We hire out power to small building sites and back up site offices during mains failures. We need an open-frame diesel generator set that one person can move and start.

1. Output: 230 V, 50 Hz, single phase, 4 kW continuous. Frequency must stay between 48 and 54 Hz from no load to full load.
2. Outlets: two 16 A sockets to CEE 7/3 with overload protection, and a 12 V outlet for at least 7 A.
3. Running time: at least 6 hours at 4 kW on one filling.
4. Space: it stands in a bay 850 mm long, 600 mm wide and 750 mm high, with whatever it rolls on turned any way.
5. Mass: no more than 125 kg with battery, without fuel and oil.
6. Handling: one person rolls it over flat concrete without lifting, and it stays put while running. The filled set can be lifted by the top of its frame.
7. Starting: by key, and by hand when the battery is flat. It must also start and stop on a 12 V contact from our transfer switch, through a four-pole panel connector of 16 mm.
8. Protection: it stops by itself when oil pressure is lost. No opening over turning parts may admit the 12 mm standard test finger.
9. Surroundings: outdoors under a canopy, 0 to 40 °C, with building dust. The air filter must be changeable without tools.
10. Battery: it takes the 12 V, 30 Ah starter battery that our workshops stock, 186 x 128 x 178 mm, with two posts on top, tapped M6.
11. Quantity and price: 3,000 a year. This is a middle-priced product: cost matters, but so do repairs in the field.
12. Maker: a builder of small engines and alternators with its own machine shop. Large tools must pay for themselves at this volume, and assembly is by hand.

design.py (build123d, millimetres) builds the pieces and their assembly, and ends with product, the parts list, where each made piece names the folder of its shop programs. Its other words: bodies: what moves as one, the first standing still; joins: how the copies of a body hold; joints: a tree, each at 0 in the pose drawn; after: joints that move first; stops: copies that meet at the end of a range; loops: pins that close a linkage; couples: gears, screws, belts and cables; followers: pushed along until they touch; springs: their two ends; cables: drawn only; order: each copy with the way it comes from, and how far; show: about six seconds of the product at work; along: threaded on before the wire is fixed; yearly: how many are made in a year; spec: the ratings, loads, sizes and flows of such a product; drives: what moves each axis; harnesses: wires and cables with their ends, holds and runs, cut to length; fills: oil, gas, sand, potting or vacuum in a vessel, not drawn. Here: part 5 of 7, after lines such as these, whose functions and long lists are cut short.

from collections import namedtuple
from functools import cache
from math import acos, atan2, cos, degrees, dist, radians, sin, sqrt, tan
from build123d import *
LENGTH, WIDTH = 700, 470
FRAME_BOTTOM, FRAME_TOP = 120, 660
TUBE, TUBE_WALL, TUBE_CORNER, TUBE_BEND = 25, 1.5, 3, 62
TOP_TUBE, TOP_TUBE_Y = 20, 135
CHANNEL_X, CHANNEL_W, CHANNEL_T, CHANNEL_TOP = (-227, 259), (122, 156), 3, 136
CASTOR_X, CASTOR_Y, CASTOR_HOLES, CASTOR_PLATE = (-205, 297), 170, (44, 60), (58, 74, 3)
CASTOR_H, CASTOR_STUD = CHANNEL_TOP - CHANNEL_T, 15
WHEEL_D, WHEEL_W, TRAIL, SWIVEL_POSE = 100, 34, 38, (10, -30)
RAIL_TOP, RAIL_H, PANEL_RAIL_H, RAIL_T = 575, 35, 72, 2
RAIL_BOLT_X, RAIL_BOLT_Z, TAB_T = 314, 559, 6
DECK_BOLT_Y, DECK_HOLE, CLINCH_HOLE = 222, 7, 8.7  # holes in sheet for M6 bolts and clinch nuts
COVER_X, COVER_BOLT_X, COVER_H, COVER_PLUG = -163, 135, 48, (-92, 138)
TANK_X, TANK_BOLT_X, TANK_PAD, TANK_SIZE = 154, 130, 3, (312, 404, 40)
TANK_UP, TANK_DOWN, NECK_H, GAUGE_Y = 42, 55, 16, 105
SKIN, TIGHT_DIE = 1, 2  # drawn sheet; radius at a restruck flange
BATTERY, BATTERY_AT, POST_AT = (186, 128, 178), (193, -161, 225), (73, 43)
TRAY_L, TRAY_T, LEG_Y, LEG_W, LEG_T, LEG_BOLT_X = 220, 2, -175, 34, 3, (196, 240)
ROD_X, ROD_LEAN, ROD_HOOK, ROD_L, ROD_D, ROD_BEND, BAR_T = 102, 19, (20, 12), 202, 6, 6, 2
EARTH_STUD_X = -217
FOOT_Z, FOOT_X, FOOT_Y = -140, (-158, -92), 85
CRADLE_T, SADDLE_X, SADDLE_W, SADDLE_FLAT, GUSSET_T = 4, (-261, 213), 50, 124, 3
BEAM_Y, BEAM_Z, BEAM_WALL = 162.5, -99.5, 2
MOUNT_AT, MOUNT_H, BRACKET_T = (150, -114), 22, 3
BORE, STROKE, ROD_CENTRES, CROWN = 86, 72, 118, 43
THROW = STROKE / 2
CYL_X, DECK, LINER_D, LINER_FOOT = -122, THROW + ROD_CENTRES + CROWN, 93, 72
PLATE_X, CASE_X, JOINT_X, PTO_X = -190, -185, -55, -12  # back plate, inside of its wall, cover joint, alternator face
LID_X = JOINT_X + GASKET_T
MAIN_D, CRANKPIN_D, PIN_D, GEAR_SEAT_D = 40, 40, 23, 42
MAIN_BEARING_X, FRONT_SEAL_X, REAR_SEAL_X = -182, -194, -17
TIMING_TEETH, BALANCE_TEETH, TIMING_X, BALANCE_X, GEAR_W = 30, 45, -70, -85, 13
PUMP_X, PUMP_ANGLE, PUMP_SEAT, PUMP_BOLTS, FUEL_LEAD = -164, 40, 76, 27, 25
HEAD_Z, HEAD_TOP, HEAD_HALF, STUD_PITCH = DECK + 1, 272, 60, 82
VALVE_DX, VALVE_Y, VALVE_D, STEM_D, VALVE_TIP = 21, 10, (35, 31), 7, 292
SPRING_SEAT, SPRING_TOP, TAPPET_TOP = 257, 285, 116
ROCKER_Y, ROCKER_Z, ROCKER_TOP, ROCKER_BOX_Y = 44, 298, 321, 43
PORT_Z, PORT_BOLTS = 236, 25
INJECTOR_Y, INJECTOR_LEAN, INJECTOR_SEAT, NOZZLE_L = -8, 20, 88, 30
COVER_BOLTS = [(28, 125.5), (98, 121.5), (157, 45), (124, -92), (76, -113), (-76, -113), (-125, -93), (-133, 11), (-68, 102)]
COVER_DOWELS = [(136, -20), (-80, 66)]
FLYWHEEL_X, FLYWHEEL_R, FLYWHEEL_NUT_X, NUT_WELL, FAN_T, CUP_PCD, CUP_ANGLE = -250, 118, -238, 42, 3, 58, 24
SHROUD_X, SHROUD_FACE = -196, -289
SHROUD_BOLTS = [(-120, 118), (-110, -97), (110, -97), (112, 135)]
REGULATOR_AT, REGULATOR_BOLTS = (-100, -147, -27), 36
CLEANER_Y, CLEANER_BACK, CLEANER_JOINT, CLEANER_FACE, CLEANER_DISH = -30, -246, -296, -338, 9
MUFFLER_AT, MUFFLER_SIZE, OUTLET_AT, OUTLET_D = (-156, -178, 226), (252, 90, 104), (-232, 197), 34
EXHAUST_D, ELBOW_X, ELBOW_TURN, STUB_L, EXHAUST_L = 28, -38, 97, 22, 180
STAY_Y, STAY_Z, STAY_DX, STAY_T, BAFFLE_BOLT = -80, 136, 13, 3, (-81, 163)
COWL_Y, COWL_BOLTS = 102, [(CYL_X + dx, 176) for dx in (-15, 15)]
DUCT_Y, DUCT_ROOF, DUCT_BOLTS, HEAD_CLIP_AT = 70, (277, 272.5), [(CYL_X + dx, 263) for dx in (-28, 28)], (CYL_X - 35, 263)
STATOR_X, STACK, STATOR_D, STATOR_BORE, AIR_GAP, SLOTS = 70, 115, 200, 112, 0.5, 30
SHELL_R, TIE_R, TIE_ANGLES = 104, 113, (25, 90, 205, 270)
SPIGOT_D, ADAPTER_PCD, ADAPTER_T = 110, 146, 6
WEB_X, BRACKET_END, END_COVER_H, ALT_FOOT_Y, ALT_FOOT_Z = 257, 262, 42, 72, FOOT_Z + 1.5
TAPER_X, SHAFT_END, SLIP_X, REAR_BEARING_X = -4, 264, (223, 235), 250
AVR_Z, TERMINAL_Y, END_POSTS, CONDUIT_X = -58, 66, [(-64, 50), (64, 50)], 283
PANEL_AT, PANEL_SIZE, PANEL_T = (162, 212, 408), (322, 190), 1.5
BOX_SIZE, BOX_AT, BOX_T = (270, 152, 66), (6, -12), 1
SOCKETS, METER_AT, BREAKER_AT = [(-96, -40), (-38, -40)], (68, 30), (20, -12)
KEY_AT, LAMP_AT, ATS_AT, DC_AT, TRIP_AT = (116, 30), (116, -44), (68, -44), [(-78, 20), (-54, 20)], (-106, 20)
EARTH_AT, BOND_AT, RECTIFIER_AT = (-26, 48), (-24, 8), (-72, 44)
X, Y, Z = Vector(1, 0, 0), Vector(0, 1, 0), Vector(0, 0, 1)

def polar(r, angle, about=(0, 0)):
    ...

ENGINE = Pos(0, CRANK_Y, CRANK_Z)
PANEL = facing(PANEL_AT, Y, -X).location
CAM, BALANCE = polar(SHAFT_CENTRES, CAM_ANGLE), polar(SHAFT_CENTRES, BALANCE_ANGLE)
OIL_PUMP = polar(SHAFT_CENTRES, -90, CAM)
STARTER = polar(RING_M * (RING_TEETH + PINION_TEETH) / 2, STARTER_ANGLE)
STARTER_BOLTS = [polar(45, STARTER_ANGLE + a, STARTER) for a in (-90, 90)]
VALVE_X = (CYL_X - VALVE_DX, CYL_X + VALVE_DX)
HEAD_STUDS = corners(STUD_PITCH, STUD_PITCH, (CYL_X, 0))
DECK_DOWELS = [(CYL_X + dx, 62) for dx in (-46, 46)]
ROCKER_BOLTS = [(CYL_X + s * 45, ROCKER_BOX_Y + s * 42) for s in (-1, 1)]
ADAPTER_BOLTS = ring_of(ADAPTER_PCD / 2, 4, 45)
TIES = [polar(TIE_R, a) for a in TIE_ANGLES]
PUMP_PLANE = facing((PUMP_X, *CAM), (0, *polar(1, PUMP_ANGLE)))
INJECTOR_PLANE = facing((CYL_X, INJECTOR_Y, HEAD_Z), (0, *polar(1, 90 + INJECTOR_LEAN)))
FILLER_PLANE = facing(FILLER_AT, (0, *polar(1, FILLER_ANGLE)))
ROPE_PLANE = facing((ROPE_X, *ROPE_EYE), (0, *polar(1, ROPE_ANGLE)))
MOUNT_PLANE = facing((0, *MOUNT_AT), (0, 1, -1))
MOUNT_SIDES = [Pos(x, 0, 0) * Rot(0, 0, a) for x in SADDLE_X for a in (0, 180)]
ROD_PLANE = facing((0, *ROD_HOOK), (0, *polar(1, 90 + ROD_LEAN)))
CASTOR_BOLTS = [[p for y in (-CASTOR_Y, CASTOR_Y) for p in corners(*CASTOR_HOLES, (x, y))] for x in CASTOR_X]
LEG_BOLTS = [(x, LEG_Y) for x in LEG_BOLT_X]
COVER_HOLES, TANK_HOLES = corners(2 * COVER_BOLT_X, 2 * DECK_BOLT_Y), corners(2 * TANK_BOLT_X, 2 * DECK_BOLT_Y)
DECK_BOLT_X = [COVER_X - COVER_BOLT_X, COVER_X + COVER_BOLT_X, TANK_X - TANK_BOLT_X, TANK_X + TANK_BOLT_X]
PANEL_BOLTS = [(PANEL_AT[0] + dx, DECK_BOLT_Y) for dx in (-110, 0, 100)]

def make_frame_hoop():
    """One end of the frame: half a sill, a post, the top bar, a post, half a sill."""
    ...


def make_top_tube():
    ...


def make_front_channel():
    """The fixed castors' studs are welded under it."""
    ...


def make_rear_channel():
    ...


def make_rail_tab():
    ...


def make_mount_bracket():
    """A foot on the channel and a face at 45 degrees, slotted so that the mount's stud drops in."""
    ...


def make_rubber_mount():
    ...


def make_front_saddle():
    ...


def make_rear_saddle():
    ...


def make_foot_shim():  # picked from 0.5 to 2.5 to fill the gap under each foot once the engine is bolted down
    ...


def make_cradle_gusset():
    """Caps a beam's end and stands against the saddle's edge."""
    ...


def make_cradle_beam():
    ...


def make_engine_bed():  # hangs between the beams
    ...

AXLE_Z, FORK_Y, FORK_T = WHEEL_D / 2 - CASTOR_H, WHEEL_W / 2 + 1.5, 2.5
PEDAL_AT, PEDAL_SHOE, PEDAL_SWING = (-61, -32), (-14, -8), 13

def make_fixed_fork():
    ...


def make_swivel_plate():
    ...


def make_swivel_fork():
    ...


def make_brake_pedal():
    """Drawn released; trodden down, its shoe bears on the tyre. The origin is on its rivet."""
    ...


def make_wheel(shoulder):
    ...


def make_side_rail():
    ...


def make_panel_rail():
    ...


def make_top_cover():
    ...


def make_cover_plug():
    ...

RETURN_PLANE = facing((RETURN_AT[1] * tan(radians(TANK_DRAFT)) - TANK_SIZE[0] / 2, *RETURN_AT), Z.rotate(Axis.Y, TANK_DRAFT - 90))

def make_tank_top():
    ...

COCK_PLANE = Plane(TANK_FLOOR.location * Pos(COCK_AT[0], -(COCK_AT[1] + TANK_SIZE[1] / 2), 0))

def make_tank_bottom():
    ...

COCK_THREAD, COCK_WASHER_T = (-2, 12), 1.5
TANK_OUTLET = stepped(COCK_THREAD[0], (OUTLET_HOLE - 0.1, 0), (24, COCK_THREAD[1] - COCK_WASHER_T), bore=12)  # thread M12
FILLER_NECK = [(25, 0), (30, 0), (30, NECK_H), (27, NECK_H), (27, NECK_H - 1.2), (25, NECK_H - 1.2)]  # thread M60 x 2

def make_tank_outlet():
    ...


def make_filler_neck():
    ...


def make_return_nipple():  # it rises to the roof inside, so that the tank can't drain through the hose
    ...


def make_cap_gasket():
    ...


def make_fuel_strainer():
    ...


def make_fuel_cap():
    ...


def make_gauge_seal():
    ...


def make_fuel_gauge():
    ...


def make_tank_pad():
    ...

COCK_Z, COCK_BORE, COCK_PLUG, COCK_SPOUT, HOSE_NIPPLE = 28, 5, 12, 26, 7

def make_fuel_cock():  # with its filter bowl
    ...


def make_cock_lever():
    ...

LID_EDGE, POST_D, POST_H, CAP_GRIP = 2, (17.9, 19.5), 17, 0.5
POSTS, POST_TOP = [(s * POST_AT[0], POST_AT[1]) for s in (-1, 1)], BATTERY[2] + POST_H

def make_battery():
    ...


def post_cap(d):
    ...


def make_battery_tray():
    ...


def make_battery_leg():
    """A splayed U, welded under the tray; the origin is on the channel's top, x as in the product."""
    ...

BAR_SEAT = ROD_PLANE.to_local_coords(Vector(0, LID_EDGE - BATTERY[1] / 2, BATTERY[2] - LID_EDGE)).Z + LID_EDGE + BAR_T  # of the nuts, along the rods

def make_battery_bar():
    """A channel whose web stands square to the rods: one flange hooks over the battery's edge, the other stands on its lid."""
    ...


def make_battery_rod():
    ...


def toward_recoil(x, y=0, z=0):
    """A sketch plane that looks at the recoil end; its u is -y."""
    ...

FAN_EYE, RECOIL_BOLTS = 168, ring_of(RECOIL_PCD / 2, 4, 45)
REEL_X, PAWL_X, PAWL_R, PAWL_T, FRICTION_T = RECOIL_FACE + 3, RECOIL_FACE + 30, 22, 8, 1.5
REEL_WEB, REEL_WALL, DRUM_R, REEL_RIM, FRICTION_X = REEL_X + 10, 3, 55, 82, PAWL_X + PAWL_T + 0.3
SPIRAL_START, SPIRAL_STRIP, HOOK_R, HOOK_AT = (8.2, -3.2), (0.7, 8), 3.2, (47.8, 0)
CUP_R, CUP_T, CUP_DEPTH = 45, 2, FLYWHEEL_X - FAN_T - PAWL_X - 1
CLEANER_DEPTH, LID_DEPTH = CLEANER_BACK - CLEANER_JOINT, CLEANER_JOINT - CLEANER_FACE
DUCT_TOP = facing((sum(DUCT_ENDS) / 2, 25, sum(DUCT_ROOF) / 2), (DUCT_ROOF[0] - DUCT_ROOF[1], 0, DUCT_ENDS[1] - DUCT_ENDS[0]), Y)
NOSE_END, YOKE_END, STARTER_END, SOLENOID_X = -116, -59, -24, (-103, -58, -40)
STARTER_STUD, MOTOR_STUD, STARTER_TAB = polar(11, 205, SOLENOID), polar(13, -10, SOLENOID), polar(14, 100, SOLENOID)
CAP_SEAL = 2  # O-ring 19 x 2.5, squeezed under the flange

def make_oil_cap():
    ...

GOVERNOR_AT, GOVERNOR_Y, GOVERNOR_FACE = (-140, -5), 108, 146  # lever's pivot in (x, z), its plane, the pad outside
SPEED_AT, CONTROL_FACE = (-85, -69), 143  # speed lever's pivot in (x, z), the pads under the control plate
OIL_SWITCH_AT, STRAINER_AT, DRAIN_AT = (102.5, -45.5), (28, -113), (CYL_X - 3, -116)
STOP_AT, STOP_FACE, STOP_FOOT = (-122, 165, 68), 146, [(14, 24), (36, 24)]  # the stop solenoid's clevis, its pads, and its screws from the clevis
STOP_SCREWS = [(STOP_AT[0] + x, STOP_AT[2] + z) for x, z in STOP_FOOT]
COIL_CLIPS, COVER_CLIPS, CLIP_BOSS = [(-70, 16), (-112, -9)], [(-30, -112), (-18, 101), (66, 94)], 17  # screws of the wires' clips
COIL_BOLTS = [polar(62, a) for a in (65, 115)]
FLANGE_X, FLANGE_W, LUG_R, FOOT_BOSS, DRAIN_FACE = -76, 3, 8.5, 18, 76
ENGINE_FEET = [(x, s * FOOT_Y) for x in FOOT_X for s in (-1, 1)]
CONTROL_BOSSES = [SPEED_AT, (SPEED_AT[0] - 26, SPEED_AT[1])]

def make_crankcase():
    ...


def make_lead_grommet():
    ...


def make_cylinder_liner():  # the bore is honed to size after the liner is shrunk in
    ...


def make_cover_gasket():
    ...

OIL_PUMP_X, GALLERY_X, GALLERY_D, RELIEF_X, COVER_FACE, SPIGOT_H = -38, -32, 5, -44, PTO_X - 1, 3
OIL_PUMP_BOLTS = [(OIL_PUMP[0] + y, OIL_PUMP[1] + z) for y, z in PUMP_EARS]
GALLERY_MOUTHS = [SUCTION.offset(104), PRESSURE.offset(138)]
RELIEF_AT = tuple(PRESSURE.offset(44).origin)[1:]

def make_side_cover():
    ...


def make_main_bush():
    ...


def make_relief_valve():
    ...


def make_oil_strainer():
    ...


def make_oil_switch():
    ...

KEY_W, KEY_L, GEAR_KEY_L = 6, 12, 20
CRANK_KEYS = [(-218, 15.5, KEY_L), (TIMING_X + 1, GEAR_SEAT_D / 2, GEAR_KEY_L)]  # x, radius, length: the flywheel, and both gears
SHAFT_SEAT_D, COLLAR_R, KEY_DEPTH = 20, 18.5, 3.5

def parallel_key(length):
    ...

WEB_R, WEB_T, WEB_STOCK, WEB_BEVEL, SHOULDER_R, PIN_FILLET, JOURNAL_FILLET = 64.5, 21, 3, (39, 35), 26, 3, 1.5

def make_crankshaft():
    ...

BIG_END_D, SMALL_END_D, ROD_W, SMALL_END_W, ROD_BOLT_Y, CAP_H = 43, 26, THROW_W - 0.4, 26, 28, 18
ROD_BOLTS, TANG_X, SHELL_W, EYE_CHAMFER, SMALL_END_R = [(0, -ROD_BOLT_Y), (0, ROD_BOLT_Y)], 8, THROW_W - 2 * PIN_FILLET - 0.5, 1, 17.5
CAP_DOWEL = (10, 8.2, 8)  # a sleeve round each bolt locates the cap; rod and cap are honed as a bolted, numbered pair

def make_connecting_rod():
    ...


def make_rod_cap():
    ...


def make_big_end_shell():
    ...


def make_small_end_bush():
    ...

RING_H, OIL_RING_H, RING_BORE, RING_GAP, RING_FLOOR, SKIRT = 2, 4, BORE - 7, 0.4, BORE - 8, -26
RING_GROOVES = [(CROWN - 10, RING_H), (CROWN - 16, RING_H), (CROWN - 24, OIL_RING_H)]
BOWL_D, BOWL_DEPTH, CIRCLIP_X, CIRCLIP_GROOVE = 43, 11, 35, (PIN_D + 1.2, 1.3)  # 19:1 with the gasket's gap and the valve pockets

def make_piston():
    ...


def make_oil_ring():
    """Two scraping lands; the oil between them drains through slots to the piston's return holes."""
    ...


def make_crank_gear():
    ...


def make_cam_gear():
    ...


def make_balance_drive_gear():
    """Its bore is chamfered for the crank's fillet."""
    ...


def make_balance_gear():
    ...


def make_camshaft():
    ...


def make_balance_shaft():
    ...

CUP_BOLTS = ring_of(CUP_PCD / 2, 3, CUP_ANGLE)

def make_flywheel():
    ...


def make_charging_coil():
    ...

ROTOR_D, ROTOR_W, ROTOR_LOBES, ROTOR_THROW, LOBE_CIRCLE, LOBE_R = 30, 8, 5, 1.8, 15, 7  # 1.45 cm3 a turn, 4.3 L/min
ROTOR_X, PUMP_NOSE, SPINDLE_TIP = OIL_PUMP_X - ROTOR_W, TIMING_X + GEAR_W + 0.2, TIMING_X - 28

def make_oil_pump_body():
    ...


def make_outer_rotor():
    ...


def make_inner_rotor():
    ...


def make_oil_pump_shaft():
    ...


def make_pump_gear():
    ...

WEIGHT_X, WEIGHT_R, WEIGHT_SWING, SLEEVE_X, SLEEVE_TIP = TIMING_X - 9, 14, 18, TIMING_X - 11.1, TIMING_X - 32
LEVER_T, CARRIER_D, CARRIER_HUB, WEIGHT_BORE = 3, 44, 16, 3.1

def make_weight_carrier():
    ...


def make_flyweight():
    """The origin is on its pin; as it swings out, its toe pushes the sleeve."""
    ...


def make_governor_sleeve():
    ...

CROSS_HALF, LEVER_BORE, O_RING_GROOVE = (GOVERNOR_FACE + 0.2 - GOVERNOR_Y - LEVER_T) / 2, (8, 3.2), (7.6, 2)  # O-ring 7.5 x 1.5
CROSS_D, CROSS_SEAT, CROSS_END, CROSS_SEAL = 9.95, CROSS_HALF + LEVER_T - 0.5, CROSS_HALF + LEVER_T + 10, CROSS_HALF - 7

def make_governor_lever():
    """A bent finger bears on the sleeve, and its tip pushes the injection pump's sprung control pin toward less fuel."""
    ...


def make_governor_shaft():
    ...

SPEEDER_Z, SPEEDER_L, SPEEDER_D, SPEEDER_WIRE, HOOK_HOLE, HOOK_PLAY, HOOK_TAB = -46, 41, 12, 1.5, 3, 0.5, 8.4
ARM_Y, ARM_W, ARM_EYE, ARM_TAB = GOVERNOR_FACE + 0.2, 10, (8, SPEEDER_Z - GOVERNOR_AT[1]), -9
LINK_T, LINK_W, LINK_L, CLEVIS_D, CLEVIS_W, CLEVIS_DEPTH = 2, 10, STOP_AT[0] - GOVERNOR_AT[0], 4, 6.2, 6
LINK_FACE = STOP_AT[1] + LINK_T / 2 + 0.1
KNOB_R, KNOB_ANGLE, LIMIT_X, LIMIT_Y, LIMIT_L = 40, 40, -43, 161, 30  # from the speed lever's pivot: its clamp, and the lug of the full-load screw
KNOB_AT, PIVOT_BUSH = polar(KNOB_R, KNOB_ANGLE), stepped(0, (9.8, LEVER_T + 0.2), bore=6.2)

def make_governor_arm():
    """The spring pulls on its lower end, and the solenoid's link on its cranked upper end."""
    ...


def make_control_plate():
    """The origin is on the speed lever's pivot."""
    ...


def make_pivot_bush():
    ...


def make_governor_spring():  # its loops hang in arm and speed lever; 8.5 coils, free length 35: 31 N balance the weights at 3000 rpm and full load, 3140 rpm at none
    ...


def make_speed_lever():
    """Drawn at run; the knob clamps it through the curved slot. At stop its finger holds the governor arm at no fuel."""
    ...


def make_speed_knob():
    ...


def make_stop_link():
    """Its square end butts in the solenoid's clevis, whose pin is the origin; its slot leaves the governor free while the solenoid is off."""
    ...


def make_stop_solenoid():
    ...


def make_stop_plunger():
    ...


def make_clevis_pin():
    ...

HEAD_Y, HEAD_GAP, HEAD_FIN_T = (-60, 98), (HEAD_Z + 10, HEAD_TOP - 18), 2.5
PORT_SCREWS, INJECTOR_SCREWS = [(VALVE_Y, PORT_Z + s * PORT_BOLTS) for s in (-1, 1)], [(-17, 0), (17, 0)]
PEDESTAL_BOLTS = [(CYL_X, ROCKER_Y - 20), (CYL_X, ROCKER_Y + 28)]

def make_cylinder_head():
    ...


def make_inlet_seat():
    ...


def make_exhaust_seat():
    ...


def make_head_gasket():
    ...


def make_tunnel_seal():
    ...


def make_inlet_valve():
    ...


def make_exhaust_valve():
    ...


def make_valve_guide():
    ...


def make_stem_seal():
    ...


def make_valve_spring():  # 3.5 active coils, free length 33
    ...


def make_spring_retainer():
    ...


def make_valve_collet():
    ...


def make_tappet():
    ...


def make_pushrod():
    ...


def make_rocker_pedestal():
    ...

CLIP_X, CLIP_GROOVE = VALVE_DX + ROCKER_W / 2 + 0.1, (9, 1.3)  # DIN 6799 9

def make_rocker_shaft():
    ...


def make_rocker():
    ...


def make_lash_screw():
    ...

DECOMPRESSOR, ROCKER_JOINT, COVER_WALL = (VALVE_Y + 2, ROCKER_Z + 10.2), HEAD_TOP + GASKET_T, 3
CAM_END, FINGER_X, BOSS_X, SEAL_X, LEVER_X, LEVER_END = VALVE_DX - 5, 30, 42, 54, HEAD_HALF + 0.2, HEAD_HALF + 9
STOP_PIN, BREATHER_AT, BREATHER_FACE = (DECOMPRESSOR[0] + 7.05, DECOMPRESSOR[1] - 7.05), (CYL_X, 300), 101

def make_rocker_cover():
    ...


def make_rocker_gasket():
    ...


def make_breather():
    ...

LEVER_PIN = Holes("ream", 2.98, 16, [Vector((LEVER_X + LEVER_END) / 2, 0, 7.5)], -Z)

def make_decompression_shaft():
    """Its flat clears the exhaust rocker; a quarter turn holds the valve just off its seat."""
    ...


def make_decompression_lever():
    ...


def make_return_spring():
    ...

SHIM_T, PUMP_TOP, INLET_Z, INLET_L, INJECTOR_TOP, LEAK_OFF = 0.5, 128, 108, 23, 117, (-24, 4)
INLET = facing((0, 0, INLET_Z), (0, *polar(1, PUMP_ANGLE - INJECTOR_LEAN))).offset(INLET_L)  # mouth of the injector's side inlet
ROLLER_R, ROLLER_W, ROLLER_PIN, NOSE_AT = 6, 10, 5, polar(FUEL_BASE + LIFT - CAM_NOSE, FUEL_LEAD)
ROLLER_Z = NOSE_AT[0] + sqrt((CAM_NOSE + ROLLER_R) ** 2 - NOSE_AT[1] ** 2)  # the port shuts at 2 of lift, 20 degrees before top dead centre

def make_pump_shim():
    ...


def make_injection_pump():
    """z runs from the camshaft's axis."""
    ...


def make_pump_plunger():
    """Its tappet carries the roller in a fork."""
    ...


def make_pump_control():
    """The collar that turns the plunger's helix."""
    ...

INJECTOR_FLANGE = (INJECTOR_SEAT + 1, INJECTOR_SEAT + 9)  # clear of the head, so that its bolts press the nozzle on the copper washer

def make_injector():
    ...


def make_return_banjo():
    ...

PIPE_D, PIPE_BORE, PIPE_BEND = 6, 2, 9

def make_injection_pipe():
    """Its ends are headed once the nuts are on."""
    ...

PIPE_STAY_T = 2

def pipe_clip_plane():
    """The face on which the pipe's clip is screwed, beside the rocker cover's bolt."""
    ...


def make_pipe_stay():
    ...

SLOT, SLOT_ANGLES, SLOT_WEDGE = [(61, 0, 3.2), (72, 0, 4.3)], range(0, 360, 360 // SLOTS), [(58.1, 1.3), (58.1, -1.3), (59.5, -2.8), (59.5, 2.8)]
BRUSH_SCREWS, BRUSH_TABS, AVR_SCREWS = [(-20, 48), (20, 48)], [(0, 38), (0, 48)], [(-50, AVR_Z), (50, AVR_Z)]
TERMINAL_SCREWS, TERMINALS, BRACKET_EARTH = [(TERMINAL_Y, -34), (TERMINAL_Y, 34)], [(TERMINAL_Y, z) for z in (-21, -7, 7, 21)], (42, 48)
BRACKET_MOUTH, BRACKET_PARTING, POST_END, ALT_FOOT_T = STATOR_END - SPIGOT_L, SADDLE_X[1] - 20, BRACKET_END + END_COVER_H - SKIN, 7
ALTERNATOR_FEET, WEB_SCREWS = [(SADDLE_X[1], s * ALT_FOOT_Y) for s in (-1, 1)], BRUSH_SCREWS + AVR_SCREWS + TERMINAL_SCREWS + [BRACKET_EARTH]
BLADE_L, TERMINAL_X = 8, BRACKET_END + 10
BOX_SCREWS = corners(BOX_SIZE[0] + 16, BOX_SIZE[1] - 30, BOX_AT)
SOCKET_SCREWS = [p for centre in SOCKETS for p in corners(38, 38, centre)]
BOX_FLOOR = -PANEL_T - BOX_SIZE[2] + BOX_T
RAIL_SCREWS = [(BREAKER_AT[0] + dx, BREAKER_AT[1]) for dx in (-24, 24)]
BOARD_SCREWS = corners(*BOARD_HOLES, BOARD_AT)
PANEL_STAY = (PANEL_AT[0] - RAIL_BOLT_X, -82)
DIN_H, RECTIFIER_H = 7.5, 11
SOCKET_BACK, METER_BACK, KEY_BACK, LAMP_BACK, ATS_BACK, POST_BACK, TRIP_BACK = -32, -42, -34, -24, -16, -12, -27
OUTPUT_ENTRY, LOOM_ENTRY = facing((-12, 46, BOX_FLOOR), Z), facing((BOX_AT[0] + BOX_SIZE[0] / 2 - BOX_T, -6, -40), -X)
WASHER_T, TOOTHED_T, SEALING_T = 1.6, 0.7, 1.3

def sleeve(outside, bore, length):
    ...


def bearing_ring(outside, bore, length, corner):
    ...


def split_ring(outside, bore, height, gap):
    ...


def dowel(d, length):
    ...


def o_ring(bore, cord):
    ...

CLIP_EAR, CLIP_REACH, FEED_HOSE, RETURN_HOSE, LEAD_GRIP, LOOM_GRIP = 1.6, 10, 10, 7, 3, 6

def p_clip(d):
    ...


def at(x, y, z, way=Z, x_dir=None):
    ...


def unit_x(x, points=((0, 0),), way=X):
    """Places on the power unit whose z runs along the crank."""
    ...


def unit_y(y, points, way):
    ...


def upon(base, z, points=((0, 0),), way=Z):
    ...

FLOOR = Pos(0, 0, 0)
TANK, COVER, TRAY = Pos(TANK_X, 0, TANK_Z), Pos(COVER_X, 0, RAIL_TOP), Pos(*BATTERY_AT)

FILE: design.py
COCK = TANK * COCK_PLANE.location * Rot(0, 0, 30)

MUFFLER, ELBOW = ENGINE * Pos(*MUFFLER_AT), ENGINE * Pos(ELBOW_X, VALVE_Y, PORT_Z)
EXHAUST = ELBOW * Rot(0, 0, -ELBOW_TURN)
AIR = ENGINE * toward_recoil(CLEANER_JOINT, CLEANER_Y, PORT_Z).location
PUMP, INJECTOR, ROPE = (ENGINE * plane.location for plane in (PUMP_PLANE, INJECTOR_PLANE, ROPE_PLANE))
ON_CAM, ON_BALANCE, ON_OIL_PUMP, ON_STARTER = (ENGINE * Pos(0, *axis) for axis in (CAM, BALANCE, OIL_PUMP, STARTER))
BIG_END, PISTON = ENGINE * Pos(CYL_X, 0, THROW), ENGINE * Pos(CYL_X, 0, THROW + ROD_CENTRES)
VALVES, TAPPETS = ([ENGINE * Pos(x, y, 0) for x in VALVE_X] for y in (VALVE_Y, CAM[0]))
ROCKERS = [ENGINE * Pos(x, ROCKER_Y, ROCKER_Z) for x in VALVE_X]
DECOMPRESSION = ENGINE * Pos(CYL_X, *DECOMPRESSOR)
PAWLS = [ENGINE * Rot(a, 0, 0) * Pos(PAWL_X, PAWL_R, 0) for a in (0, 180)]
SPIRAL_AT = ENGINE * Pos(REEL_WEB - 0.5 - SPIRAL_STRIP[1] / 2, 0, 0)
WEIGHTS = [ON_OIL_PUMP * Rot(a, 0, 0) * Pos(WEIGHT_X, 0, WEIGHT_R) for a in (0, 180)]
GOVERNOR, SPEED = (ENGINE * Pos(x, 0, z) for x, z in (GOVERNOR_AT, SPEED_AT))
STOPPER = ENGINE * Pos(*STOP_AT)
SPEEDER = ENGINE * at(GOVERNOR_AT[0] + ARM_EYE[0] + HOOK_PLAY, ARM_Y + LEVER_T / 2 - 0.1, SPEEDER_Z, X)
CLEVIS_PINS = [STOPPER * at(0, CLEVIS_W / 2, 0, Y), ENGINE * at(GOVERNOR_AT[0], LINK_FACE, STOP_AT[2], Y)]
HOSE_CLIP = ENGINE * at(STOP_SCREWS[1][0], STOP_FACE + 3, STOP_SCREWS[1][1], Y, -X)
PIPE_CLIP, BANJO = ENGINE * pipe_clip_plane().location, INJECTOR * Pos(0, 0, INJECTOR_TOP)
RETURN_CLIPS = [ENGINE * DUCT_TOP.location, ENGINE * at(HEAD_CLIP_AT[0], HEAD_Y[1], HEAD_CLIP_AT[1], Y, -X)]
LEAD_CLIP = ENGINE * at(COVER_FACE, *COVER_CLIPS[0], X, (0, *polar(1, -15)))
LOOM_CLIPS = [ENGINE * at(PLATE_X, *p, -X, (0, *polar(1, 205))) for p in COIL_CLIPS] + [ENGINE * at(COVER_FACE, *p, X, (0, *polar(1, a))) for p, a in zip(COVER_CLIPS[1:], (10, 0))]
REGULATOR = ENGINE * at(*REGULATOR_AT, -Y)
MOUNTS = [ENGINE * side * MOUNT_PLANE.location for side in MOUNT_SIDES]
FIXED, SWIVELS = ([Pos(x, y, CASTOR_H) for y in (-CASTOR_Y, CASTOR_Y)] for x in CASTOR_X)
FORKS = [place * Rot(0, 0, angle) for place, angle in zip(SWIVELS, SWIVEL_POSE)]
PEDALS = [place * Pos(PEDAL_AT[0], 0, PEDAL_AT[1]) for place in FORKS]
AXLES = [place * Pos(0, 0, AXLE_Z) for place in FIXED] + [place * Pos(-TRAIL, 0, AXLE_Z) for place in FORKS]
BATTERY_RODS = [TRAY * ROD_PLANE.location * Pos(s * ROD_X, 0, 0) * Rot(0, 0, 90 - 90 * s) for s in (-1, 1)]
SLOT_PLACES = [ENGINE * Pos(STATOR_X, 0, 0) * Rot(a, 0, 0) for a in SLOT_ANGLES]
AVR = ENGINE * at(BRACKET_END, 0, AVR_Z, X)
BREAKER, RECTIFIER = PANEL * Pos(*BREAKER_AT, BOX_FLOOR + DIN_H), PANEL * Pos(*RECTIFIER_AT, BOX_FLOOR)
GROMMETS = [PANEL * OUTPUT_ENTRY.location, PANEL * LOOM_ENTRY.location, ENGINE * at(CONDUIT_X, 0, SHELL_R - 3.4, -Z)]
BOOT = unit_x(SOLENOID_X[2], [STARTER_STUD])[0]
FUSE = at(-126, -152, 307, (1, 0, -0.16))
PLUGS = [at(-26, -156, 314, (0.55, 0, 0.83), (0.83, 0, -0.55)), at(-20, -174, 299, (0.66, 0, 0.75), (0.75, 0, -0.66))]
LUGS = [at(281, -170, 481, (0.92, 0, 0.39), (-0.39, 0, 0.92)), at(178, -152, 432, (0.9, 0, 0.44))]  # as shipped: both leads are off the battery
TAGS = [at(73, -170, 394, (0.8, 0, 0.6), (-0.45, 0.66, 0.6)), at(180, -170, 447, (0.96, 0, 0.28), (0.26, 0.35, -0.9))]
KEYS = [ENGINE * Pos(x, 0, r) for x, r, _ in CRANK_KEYS] + [on * Pos(x + GEAR_W / 2, 0, SHAFT_SEAT_D / 2) for on, x in ((ON_CAM, TIMING_X), (ON_BALANCE, BALANCE_X))]
LAY_BEARINGS = unit_x(CASE_X, [CAM, BALANCE]) + unit_x(LID_X, [CAM, BALANCE])
CROSS = GOVERNOR * Pos(0, GOVERNOR_Y + LEVER_T + CROSS_HALF, 0) * Plane(origin=(0, 0, 0), x_dir=Y, z_dir=-Z).location
RAIL_TABS = [at(i * RAIL_BOLT_X, j * (WIDTH / 2 - RAIL_T), RAIL_BOLT_Z, Y * -j, X * i) for i in (-1, 1) for j in (-1, 1)] + [at(RAIL_BOLT_X, PANEL_AT[1], PANEL_AT[2] + PANEL_STAY[1], Y)]

# each fastening: the standard part, and the places of its copies
FASTENINGS = {
    "castor studs": ("Castor stud", upon(FLOOR, CASTOR_H - CASTOR_STUD, CASTOR_BOLTS[0], -Z)),
    "castor nuts": ("Lock nut M8", upon(FLOOR, CASTOR_H - CASTOR_PLATE[2], CASTOR_BOLTS[0], -Z)),
    "swivel bolts": ("Hex bolt M8x16", upon(FLOOR, CHANNEL_TOP, CASTOR_BOLTS[1])),
    "swivel nuts": ("Lock nut M8", upon(FLOOR, CASTOR_H - CASTOR_PLATE[2], CASTOR_BOLTS[1], -Z)),
    "leg studs": ("Leg stud", upon(FLOOR, CHANNEL_TOP + 16, LEG_BOLTS)),
    "upper mount nuts": ("Nut M8", [place * Rot(180, 0, 0) for place in MOUNTS]),
    "lower mount nuts": ("Nut M8", [place * Pos(0, 0, CRADLE_T + MOUNT_H + BRACKET_T) for place in MOUNTS]),
    "engine feet": ("Bolt M10x20", upon(ENGINE, FOOT_Z - CRADLE_T, ENGINE_FEET, -Z)),
    "foot bolts": ("Bolt M10x25", upon(ENGINE, FOOT_Z - CRADLE_T, ALTERNATOR_FEET, -Z)),
    "foot nuts": ("Nut M10", upon(ENGINE, ALT_FOOT_Z + ALT_FOOT_T + 0.15, ALTERNATOR_FEET)),
    "rails": ("Bolt M6x12", [place * Pos(0, 0, -RAIL_T) * Rot(180, 0, 0) for place in RAIL_TABS[:4]]),
    "side rail nuts": ("Clinch nut", upon(FLOOR, RAIL_TOP - RAIL_T, [(x, -DECK_BOLT_Y) for x in DECK_BOLT_X], -Z)),
    "panel rail nuts": ("Clinch nut", upon(FLOOR, RAIL_TOP - RAIL_T, [(x, DECK_BOLT_Y) for x in DECK_BOLT_X], -Z) + upon(FLOOR, RAIL_TOP - PANEL_RAIL_H + RAIL_T, PANEL_BOLTS)),
    "deck washers": ("Wide washer", upon(COVER, SKIN, COVER_HOLES) + upon(TANK, SKIN, TANK_HOLES)),
    "deck": ("Bolt M6x16", upon(COVER, SKIN + WASHER_T, COVER_HOLES) + upon(TANK, SKIN + WASHER_T, TANK_HOLES)),
    "panel": ("Bolt M6x12", upon(FLOOR, RAIL_TOP - PANEL_RAIL_H - PANEL_T, PANEL_BOLTS, -Z) + upon(PANEL, -PANEL_T, [PANEL_STAY], -Z)),
    "battery nuts": ("Nut M6", [place * Pos(0, 0, BAR_SEAT) for place in BATTERY_RODS]),
    "post bolts": ("Hex bolt M6x8", upon(TRAY, POST_TOP, POSTS)),
    "cradle earth nut": ("Nut M6", upon(ENGINE, BEAM_Z + TUBE / 2, [(EARTH_STUD_X, -BEAM_Y)])),
    "big end": ("Rod bolt", upon(BIG_END, -CAP_H, ROD_BOLTS, -Z)),
    "cap dowels": ("Dowel sleeve", upon(BIG_END, CAP_DOWEL[2] / 2, ROD_BOLTS, -Z)),
    "oil pump": ("Bolt M6x16", unit_x(OIL_PUMP_X - 4, OIL_PUMP_BOLTS, -X)),
    "side cover": ("Bolt M8x25", unit_x(LID_X + 9, COVER_BOLTS)),
    "drain washer": ("Drain washer", unit_y(DRAIN_FACE, [DRAIN_AT], Y)),
    "drain": ("Bolt M12x12", unit_y(DRAIN_FACE + 1.5, [DRAIN_AT], Y)),
    "gallery plugs": ("Gallery plug", [ENGINE * mouth.location for mouth in GALLERY_MOUTHS]),
    "cover dowels": ("Dowel 8x16", unit_x(JOINT_X - 9, COVER_DOWELS)),
    "deck dowels": ("Dowel 6x14", upon(ENGINE, DECK - 7, DECK_DOWELS)),
    "inner governor washer": ("Washer M6", unit_y(GOVERNOR_Y, [GOVERNOR_AT], -Y)),
    "inner governor nut": ("Lock nut M6", unit_y(GOVERNOR_Y - WASHER_T, [GOVERNOR_AT], -Y)),
    "outer governor washer": ("Washer M6", unit_y(ARM_Y + LEVER_T, [GOVERNOR_AT], Y)),
    "outer governor nut": ("Lock nut M6", unit_y(ARM_Y + LEVER_T + WASHER_T, [GOVERNOR_AT], Y)),
    "lever stop": ("Dowel 4x16", unit_x(CYL_X + HEAD_HALF - 8.5, [STOP_PIN])),
    "lever pin": ("Dowel 3x14", [DECOMPRESSION * Pos(LEVER_PIN.mouths[0].X, 0, -7)]),
    "spring finger": ("Dowel 3x16", [DECOMPRESSION * at(FINGER_X, 4.5, 0, -Y)]),
    "head studs": ("Head stud", upon(ENGINE, HEAD_TOP + 15, HEAD_STUDS)),
    "head nuts": ("Nut M10", upon(ENGINE, HEAD_TOP, HEAD_STUDS)),
    "pedestal": ("Bolt M8x20", upon(ENGINE, HEAD_TOP + 8, PEDESTAL_BOLTS)),
    "lash nuts": ("Thin nut M6", [place * Pos(0, 0, ROCKER_Z + 6) for place in TAPPETS]),
    "rocker clips": ("E-clip", [ENGINE * at(CYL_X + s * CLIP_X, ROCKER_Y, ROCKER_Z, X * s, -Z) for s in (-1, 1)]),
    "decompression clip": ("E-clip", [DECOMPRESSION * at(BOSS_X - 1.3, 0, 0, X, Z)]),
    "rocker cover": ("Bolt M6x60", upon(ENGINE, ROCKER_TOP, ROCKER_BOLTS[:1]) + upon(ENGINE, ROCKER_TOP + PIPE_STAY_T, ROCKER_BOLTS[1:])),
    "injector": ("Bolt M6x20", upon(INJECTOR, INJECTOR_FLANGE[1], INJECTOR_SCREWS)),
    "injection pump": ("Bolt M6x20", upon(PUMP, PUMP_SEAT + SHIM_T + 9, [(0, -PUMP_BOLTS), (0, PUMP_BOLTS)])),
    "unions": ("Union nut", [PUMP * Pos(0, 0, PUMP_TOP), INJECTOR * INLET.location]),
    "pipe clip": ("Screw M5x12", upon(PIPE_CLIP, CLIP_EAR)),
    "duct": ("Bolt M6x12", unit_y(HEAD_Y[0] - SKIN, DUCT_BOLTS, -Y)),
    "duct clip": ("Screw M5x12", upon(RETURN_CLIPS[0], CLIP_EAR)),
    "duct clip nut": ("Lock nut M5", upon(RETURN_CLIPS[0], -SKIN, way=-Z)),
    "head clip": ("Screw M5x12", upon(RETURN_CLIPS[1], CLIP_EAR)),
    "wire clips": ("Screw M5x12", [place * Pos(0, 0, CLIP_EAR) for place in [LEAD_CLIP] + LOOM_CLIPS]),
    "pipe clip nut": ("Lock nut M5", upon(PIPE_CLIP, -PIPE_STAY_T, way=-Z)),
    "knob nut": ("Clinch nut", [SPEED * at(KNOB_AT[0], CONTROL_FACE, KNOB_AT[1], -Y)]),
    "control plate": ("Bolt M6x12", unit_y(GOVERNOR_FACE, CONTROL_BOSSES[1:], Y)),
    "speed lever": ("Bolt M6x16", unit_y(GOVERNOR_FACE + PIVOT_BUSH[-1][1], [SPEED_AT], Y)),
    "full-load screw": ("Hex bolt M5x30", unit_x(GOVERNOR_AT[0] + ARM_TAB + LIMIT_L, [(LIMIT_Y, SPEED_AT[1])])),
    "full-load nut": ("Hex nut M5", [SPEED * at(LIMIT_X, LIMIT_Y, 0, X)]),
    "full-load back nut": ("Hex nut M5", [SPEED * at(LIMIT_X - LEVER_T, LIMIT_Y, 0, -X)]),
    "stop solenoid": ("Screw M5x12", unit_y(STOP_FACE + 3, STOP_SCREWS[:1], Y) + upon(HOSE_CLIP, CLIP_EAR)),
    "clevis clips": ("Clevis clip", [place * at(0, 0, -CLEVIS_W - 0.07, -Z, Y) for place in CLEVIS_PINS]),
    "charging coil": ("Bolt M6x20", unit_x(PLATE_X - 22, COIL_BOLTS, -X)),
    "flywheel washer": ("Flywheel washer", unit_x(FLYWHEEL_NUT_X, way=-X)),
    "flywheel nut": ("Flywheel nut", unit_x(FLYWHEEL_NUT_X - 5, way=-X)),
    "starter cup": ("Bolt M6x16", unit_x(FLYWHEEL_X - FAN_T - CUP_T, CUP_BOLTS, -X)),
    "shroud nuts": ("Clinch nut", unit_x(SHROUD_FACE + SKIN, RECOIL_BOLTS)),
    "shroud": ("Bolt M6x12", unit_x(SHROUD_X - SKIN, SHROUD_BOLTS, -X)),
    "reel": ("Bolt M6x12", unit_x(FRICTION_X + FRICTION_T)),
    "recoil": ("Bolt M6x8", unit_x(SHROUD_FACE - SKIN, RECOIL_BOLTS, -X)),
    "starter": ("Bolt M8x20", unit_x(CASE_X + 9, STARTER_BOLTS)),
    "starter stud": ("Nut M8", [BOOT]),
    "leg nuts": ("Nut M8", upon(FLOOR, CHANNEL_TOP + LEG_T, LEG_BOLTS)),
    "regulator": ("Bolt M6x12", upon(REGULATOR, 5, [(-REGULATOR_BOLTS, 0), (REGULATOR_BOLTS, 0)])),
    "intake": ("Bolt M6x80", unit_x(CLEANER_BACK - SKIN, PORT_SCREWS, -X)),
    "cleaner seal": ("Sealing washer", upon(AIR, LID_DEPTH - CLEANER_DISH)),
    "cleaner washer": ("Wide washer", upon(AIR, LID_DEPTH - CLEANER_DISH + SEALING_T)),
    "wing nut": ("Wing nut", [AIR * Pos(0, 0, LID_DEPTH - CLEANER_DISH + SEALING_T + WASHER_T) * Rot(0, 0, -35)]),
    "exhaust": ("Bolt M8x20", unit_x(CYL_X + HEAD_HALF + 7, PORT_SCREWS)),
    "muffler stay": ("Bolt M8x20", unit_y(STAY_Y - STAY_T, [(CYL_X + s * STAY_DX, STAY_Z) for s in (-1, 1)], -Y)),
    "baffle": ("Bolt M6x12", unit_y(STAY_Y - SKIN, [BAFFLE_BOLT], -Y)),
    "cowl": ("Bolt M6x8", unit_y(COWL_Y + SKIN, COWL_BOLTS, Y)),
    "adapter": ("Bolt M8x20", unit_x(PTO_X + ADAPTER_T, ADAPTER_BOLTS)),
    "rotor": ("Bolt M10x250", unit_x(SHAFT_END)),
    "stator": ("Bolt M8x160", unit_x(BRACKET_PARTING + 8, TIES)),
    "brush gear": ("Screw M5x12", unit_x(BRACKET_END + 3, BRUSH_SCREWS + AVR_SCREWS + TERMINAL_SCREWS)),
    "terminal nuts": ("Hex nut M5", [place * Rot(0, 0, 30) for place in unit_x(TERMINAL_X, TERMINALS)]),
    "alternator earth washer": ("Toothed washer M5", unit_x(BRACKET_END, [BRACKET_EARTH])),
    "alternator earth": ("Screw M5x12", unit_x(BRACKET_END + TOOTHED_T, [BRACKET_EARTH])),
    "end cover": ("Screw M5x12", unit_x(BRACKET_END + END_COVER_H, END_POSTS)),
    "sockets": ("Socket screw", upon(PANEL, 4, SOCKET_SCREWS)),
    "din rail": ("Sheet screw", upon(PANEL, BOX_FLOOR + 1, RAIL_SCREWS)),
    "control box": ("Sheet screw", upon(PANEL, 0, BOX_SCREWS)),
    "standoffs": ("Standoff", upon(PANEL, BOX_FLOOR - BOX_T, BOARD_SCREWS)),
    "controller": ("Screw M3x6", upon(PANEL, BOX_FLOOR - BOX_T + 9.6, BOARD_SCREWS)),
    "key nut": ("Thin nut M22", upon(PANEL, -PANEL_T, [KEY_AT], -Z)),
    "ats nut": ("Thin nut M16", upon(PANEL, -PANEL_T, [ATS_AT], -Z)),
    "lamp nuts": ("Thin nut M10", upon(PANEL, -PANEL_T, [LAMP_AT] + DC_AT, -Z)),
    "trip nut": ("Thin nut M10", upon(PANEL, 0, [TRIP_AT])),
    "post nuts": ("Hex nut M4", upon(PANEL, POST_BACK, DC_AT, -Z)),
    "rectifier": ("Rectifier screw", upon(RECTIFIER, RECTIFIER_H)),
    "panel earth washers": ("Toothed washer M6", upon(PANEL, 0, [EARTH_AT]) + upon(PANEL, -PANEL_T, [BOND_AT], -Z)),
    "panel earth nuts": ("Nut M6", upon(PANEL, TOOTHED_T, [EARTH_AT]) + upon(PANEL, -PANEL_T - TOOTHED_T, [BOND_AT], -Z)),
}


def copies(piece, shape):
    return [place * shape for name, places in FASTENINGS.values() if name == piece for place in places]


def named(*fastenings):
    """The names of the copies that make these fastenings."""
    count, names = {}, {}
    for key, (piece, places) in FASTENINGS.items():
        first = count.get(piece, 0)
        names[key], count[piece] = [f"{piece}-{first + k + 1}" for k in range(len(places))], first + len(places)
    return [name for key in fastenings for name in names[key]]


def each(places, shape):
    return [place * shape for place in places]


if __name__ == "__main__":
    assembly = Compound(children=[
        *each([Pos(0, 0, FRAME_BOTTOM) * Rot(0, 0, a) for a in (0, 180)], make_frame_hoop()),  # Frame hoop
        *each([Pos(0, s * TOP_TUBE_Y, FRAME_TOP - TUBE / 2) for s in (-1, 1)], make_top_tube()),  # Top tube
        Pos(CHANNEL_X[0], 0, CHANNEL_TOP) * make_front_channel(),  # Front channel-1
        Pos(CHANNEL_X[1], 0, CHANNEL_TOP) * make_rear_channel(),  # Rear channel-1
        *each(RAIL_TABS, make_rail_tab()),  # Rail tab
        *each([ENGINE * side for side in MOUNT_SIDES], make_mount_bracket()),  # Mount bracket
        *each([place * Pos(0, 0, CRADLE_T) for place in MOUNTS], make_rubber_mount()),  # Rubber mount
        ENGINE * Pos(SADDLE_X[0], 0, 0) * make_front_saddle(),  # Front saddle-1
        ENGINE * Pos(SADDLE_X[1], 0, 0) * make_rear_saddle(),  # Rear saddle-1
        *each([ENGINE * Pos(x + s * (SADDLE_W + GUSSET_T) / 2, 0, 0) * Rot(0, 0, a) for x, s in zip(SADDLE_X, (1, -1)) for a in (0, 180)], make_cradle_gusset()),  # Cradle gusset
        *each([ENGINE * Pos(0, s * BEAM_Y, BEAM_Z) for s in (1, -1)], make_cradle_beam()),  # Cradle beam
        ENGINE * make_engine_bed(),  # Engine bed-1
        *each([ENGINE * Pos(*p) for p in ALTERNATOR_FEET], make_foot_shim()),  # Foot shim
        ENGINE * at(EARTH_STUD_X, -BEAM_Y, BEAM_Z + TUBE / 2 + 16) * sleeve(6, 0, -16),  # Cradle stud-1
        *each(FIXED, make_fixed_fork()),  # Fixed fork
        *each(AXLES[:2], make_wheel(11)),  # Fixed wheel
        *each(SWIVELS, make_swivel_plate()),  # Swivel plate
        *each(FORKS, make_swivel_fork()),  # Swivel fork
        *each(AXLES[2:], make_wheel(6)),  # Swivel wheel
        *each(PEDALS, make_brake_pedal()),  # Brake pedal
        Pos(0, 0, RAIL_TOP) * make_side_rail(),  # Side rail-1
        Pos(0, 0, RAIL_TOP) * make_panel_rail(),  # Panel rail-1
        COVER * make_top_cover(),  # Top cover-1
        COVER * Pos(*COVER_PLUG, COVER_H) * make_cover_plug(),  # Cover plug-1
        *each([Pos(TANK_X, s * DECK_BOLT_Y, RAIL_TOP) for s in (-1, 1)], make_tank_pad()),  # Tank pad
        TANK * make_tank_top(),  # Tank top-1
        TANK * make_tank_bottom(),  # Tank bottom-1
        COCK * make_tank_outlet(),  # Tank outlet-1
        TANK * Pos(0, 0, TANK_UP) * make_filler_neck(),  # Filler neck-1
        TANK * RETURN_PLANE.location * make_return_nipple(),  # Return nipple-1
        TANK * Pos(0, 0, TANK_UP + FILLER_NECK[-1][1]) * make_fuel_strainer(),  # Fuel strainer-1
        TANK * Pos(0, 0, TANK_UP + NECK_H) * make_cap_gasket(),  # Cap gasket-1
        TANK * Pos(0, 0, TANK_UP) * make_fuel_cap(),  # Fuel cap-1
        TANK * Pos(0, GAUGE_Y, TANK_UP) * make_gauge_seal(),  # Gauge seal-1
        TANK * Pos(0, GAUGE_Y, TANK_UP + 1) * make_fuel_gauge(),  # Fuel gauge-1
        COCK * Pos(0, 0, TANK_OUTLET[-1][1]) * sleeve(18, 12.2, COCK_WASHER_T),  # Cock washer-1
        COCK * make_fuel_cock(),  # Fuel cock-1
        COCK * Pos(0, 0, COCK_Z) * make_cock_lever(),  # Cock lever-1
        Pos(0, LEG_Y, CHANNEL_TOP) * make_battery_leg(),  # Battery leg-1
        TRAY * make_battery_tray(),  # Battery tray-1
        TRAY * make_battery(),  # Battery-1
        TRAY * Pos(*POSTS[0], BATTERY[2]) * post_cap(POST_D[0]),  # Minus cap-1
        TRAY * Pos(*POSTS[1], BATTERY[2]) * post_cap(POST_D[1]),  # Plus cap-1
        TRAY * make_battery_bar(),  # Battery bar-1
        *each(BATTERY_RODS, make_battery_rod()),  # Battery rod

        ENGINE * make_crankcase(),  # Crankcase-1
        ENGINE * Pos(CYL_X, 0, 0) * make_cylinder_liner(),  # Cylinder liner-1
        ENGINE * make_cover_gasket(),  # Cover gasket-1
        ENGINE * make_side_cover(),  # Side cover-1
        *each(unit_x(MAIN_BEARING_X), sleeve(90, 56.2, 23)),  # Main bearing outer
        *each(unit_x(MAIN_BEARING_X), bearing_ring(56, MAIN_D, 23, JOURNAL_FILLET + 0.3)),  # Main bearing inner
        ENGINE * make_main_bush(),  # Main bush-1
        *each(unit_x(FRONT_SEAL_X) + unit_x(REAR_SEAL_X), sleeve(55.3, MAIN_D, 8)),  # Crank seal
        *each(LAY_BEARINGS, sleeve(35, 21.6, 11)),  # Shaft bearing outer
        *each(LAY_BEARINGS, sleeve(21.4, 15, 11)),  # Shaft bearing inner
        ENGINE * make_crankshaft(),  # Crankshaft-1
        *each(KEYS[:1] + KEYS[2:], parallel_key(KEY_L)),  # Shaft key
        KEYS[1] * parallel_key(GEAR_KEY_L),  # Gear key-1
        ENGINE * Pos(BALANCE_X, 0, 0) * make_balance_drive_gear(),  # Balance drive gear-1
        ENGINE * Pos(TIMING_X, 0, 0) * make_crank_gear(),  # Crank gear-1
        BIG_END * make_connecting_rod(),  # Connecting rod-1
        BIG_END * make_rod_cap(),  # Rod cap-1
        *each([BIG_END * Rot(a, 0, 0) for a in (0, 180)], make_big_end_shell()),  # Big end shell
        PISTON * make_small_end_bush(),  # Small end bush-1
        PISTON * make_piston(),  # Piston-1

        *each([PISTON * Pos(0, 0, z) * Rot(0, 0, a) for (z, _), a in zip(RING_GROOVES, (0, 120))], split_ring(BORE, RING_BORE, RING_H, RING_GAP)),  # Piston ring
        PISTON * Pos(0, 0, RING_GROOVES[2][0]) * Rot(0, 0, 240) * make_oil_ring(),  # Oil ring-1
        PISTON * at(-CIRCLIP_X, 0, 0, X) * sleeve(PIN_D - 0.03, 12, 2 * CIRCLIP_X),  # Piston pin-1
        *each([PISTON * at(s * CIRCLIP_X, 0, 0, X * s) for s in (-1, 1)], split_ring(CIRCLIP_GROOVE[0], 20, 1.2, 7)),  # Pin circlip
        ON_CAM * make_camshaft(),  # Camshaft-1
        ON_CAM * Pos(TIMING_X, 0, 0) * make_cam_gear(),  # Cam gear-1
        ON_BALANCE * make_balance_shaft(),  # Balance shaft-1
        ON_BALANCE * Pos(BALANCE_X, 0, 0) * make_balance_gear(),  # Balance gear-1
        ON_OIL_PUMP * make_oil_pump_body(),  # Oil pump body-1
        ON_OIL_PUMP * Pos(ROTOR_X, 0, 0) * make_inner_rotor(),  # Inner rotor-1
        ON_OIL_PUMP * Pos(ROTOR_X, ROTOR_THROW, 0) * make_outer_rotor(),  # Outer rotor-1
        *each(unit_x(RELIEF_X, [RELIEF_AT], -X), make_relief_valve()),  # Relief valve
        ON_OIL_PUMP * make_oil_pump_shaft(),  # Oil pump shaft-1
        ON_OIL_PUMP * Pos(TIMING_X, 0, 0) * make_pump_gear(),  # Pump gear-1
        ON_OIL_PUMP * make_weight_carrier(),  # Weight carrier-1
        *each(WEIGHTS, make_flyweight()),  # Flyweight
        *each([place * at(0, -9, 0, Y) for place in WEIGHTS], dowel(3, 18)),  # Weight pin
        ON_OIL_PUMP * make_governor_sleeve(),  # Governor sleeve-1
        GOVERNOR * make_governor_lever(),  # Governor lever-1
        CROSS * make_governor_shaft(),  # Governor shaft-1
        *each([CROSS * at(CROSS_SEAL, 0, 0, X), DECOMPRESSION * at(SEAL_X, 0, 0, X)], o_ring(7.5, 1.5)),  # Shaft O-ring
        *each(unit_y(GOVERNOR_FACE, [SPEED_AT], Y), make_pivot_bush()),  # Pivot bush
        GOVERNOR * make_governor_arm(),  # Governor arm-1
        SPEEDER * make_governor_spring(),  # Governor spring-1
        SPEED * make_control_plate(),  # Control plate-1
        SPEED * make_speed_lever(),  # Speed lever-1
        SPEED * at(KNOB_AT[0], GOVERNOR_FACE + LEVER_T, KNOB_AT[1], Y) * make_speed_knob(),  # Speed knob-1
        STOPPER * make_stop_solenoid(),  # Stop solenoid-1
        STOPPER * make_stop_plunger(),  # Stop plunger-1
        STOPPER * make_stop_link(),  # Stop link-1
        *each(CLEVIS_PINS, make_clevis_pin()),  # Clevis pin
        HOSE_CLIP * p_clip(FEED_HOSE),  # Hose clip-1
        *each(unit_x(PTO_X, [STRAINER_AT]), make_oil_strainer()),  # Oil strainer
        *each(unit_x(PTO_X, [OIL_SWITCH_AT]), make_oil_switch()),  # Oil switch
        ENGINE * FILLER_PLANE.location * Rot(0, 0, 8) * make_oil_cap(),  # Oil cap-1
        ENGINE * FILLER_PLANE.offset(CAP_SEAL / 2).location * o_ring(19, 2.5),  # Cap O-ring-1
        ENGINE * make_head_gasket(),  # Head gasket-1
        ENGINE * make_tunnel_seal(),  # Tunnel seal-1
        ENGINE * make_cylinder_head(),  # Cylinder head-1
        *each(VALVES, make_valve_guide()),  # Valve guide
        *each(VALVES, make_stem_seal()),  # Stem seal
        VALVES[0] * make_inlet_seat(),  # Inlet seat-1
        VALVES[1] * make_exhaust_seat(),  # Exhaust seat-1
        VALVES[0] * make_inlet_valve(),  # Inlet valve-1
        VALVES[1] * make_exhaust_valve(),  # Exhaust valve-1
        *each([place * Pos(0, 0, SPRING_SEAT) for place in VALVES], make_valve_spring()),  # Valve spring
        *each(VALVES, make_spring_retainer()),  # Spring retainer
        *each([place * Rot(0, 0, a) for place in VALVES for a in (0, 180)], make_valve_collet()),  # Valve collet
        *each(TAPPETS, make_tappet()),  # Tappet
        *each(TAPPETS, make_pushrod()),  # Pushrod
        ENGINE * make_rocker_pedestal(),  # Rocker pedestal-1
        ENGINE * Pos(CYL_X, ROCKER_Y, ROCKER_Z) * make_rocker_shaft(),  # Rocker shaft-1
        *each(ROCKERS, make_rocker()),  # Rocker
        *each([place * Pos(0, 0, VALVE_TIP - 5) for place in TAPPETS], make_lash_screw()),  # Lash screw
        ENGINE * make_rocker_cover(),  # Rocker cover-1
        ENGINE * make_rocker_gasket(),  # Rocker gasket-1
        *each(unit_y(BREATHER_FACE, [BREATHER_AT], Y), make_breather()),  # Breather
        DECOMPRESSION * make_return_spring(),  # Return spring-1
        DECOMPRESSION * make_decompression_shaft(),  # Decompression shaft-1
        DECOMPRESSION * make_decompression_lever(),  # Decompression lever-1
        PUMP * make_pump_shim(),  # Pump shim-1
        PUMP * make_injection_pump(),  # Injection pump-1
        PUMP * make_pump_plunger(),  # Pump plunger-1
        PUMP * at(-ROLLER_W / 2, 0, ROLLER_Z, X) * sleeve(2 * ROLLER_R, ROLLER_PIN + 0.05, ROLLER_W),  # Pump roller-1
        PUMP * make_pump_control(),  # Pump control-1
        INJECTOR * Pos(0, 0, NOZZLE_L - 1.5) * sleeve(15, 7.3, 1.5),  # Injector washer-1
        INJECTOR * make_injector(),  # Injector-1
        BANJO * make_return_banjo(),  # Return banjo-1
        ENGINE * make_injection_pipe(),  # Injection pipe-1
        ENGINE * make_pipe_stay(),  # Pipe stay-1
        PIPE_CLIP * p_clip(PIPE_D),  # Pipe clip-1
        *each(RETURN_CLIPS, p_clip(RETURN_HOSE)),  # Return clip
        LEAD_CLIP * p_clip(LEAD_GRIP),  # Lead clip-1
        *each(LOOM_CLIPS, p_clip(LOOM_GRIP)),  # Loom clip
        ENGINE * make_lead_grommet(),  # Lead grommet-1

        ENGINE * make_charging_coil(),  # Charging coil-1
        ENGINE * make_flywheel(),  # Flywheel-1
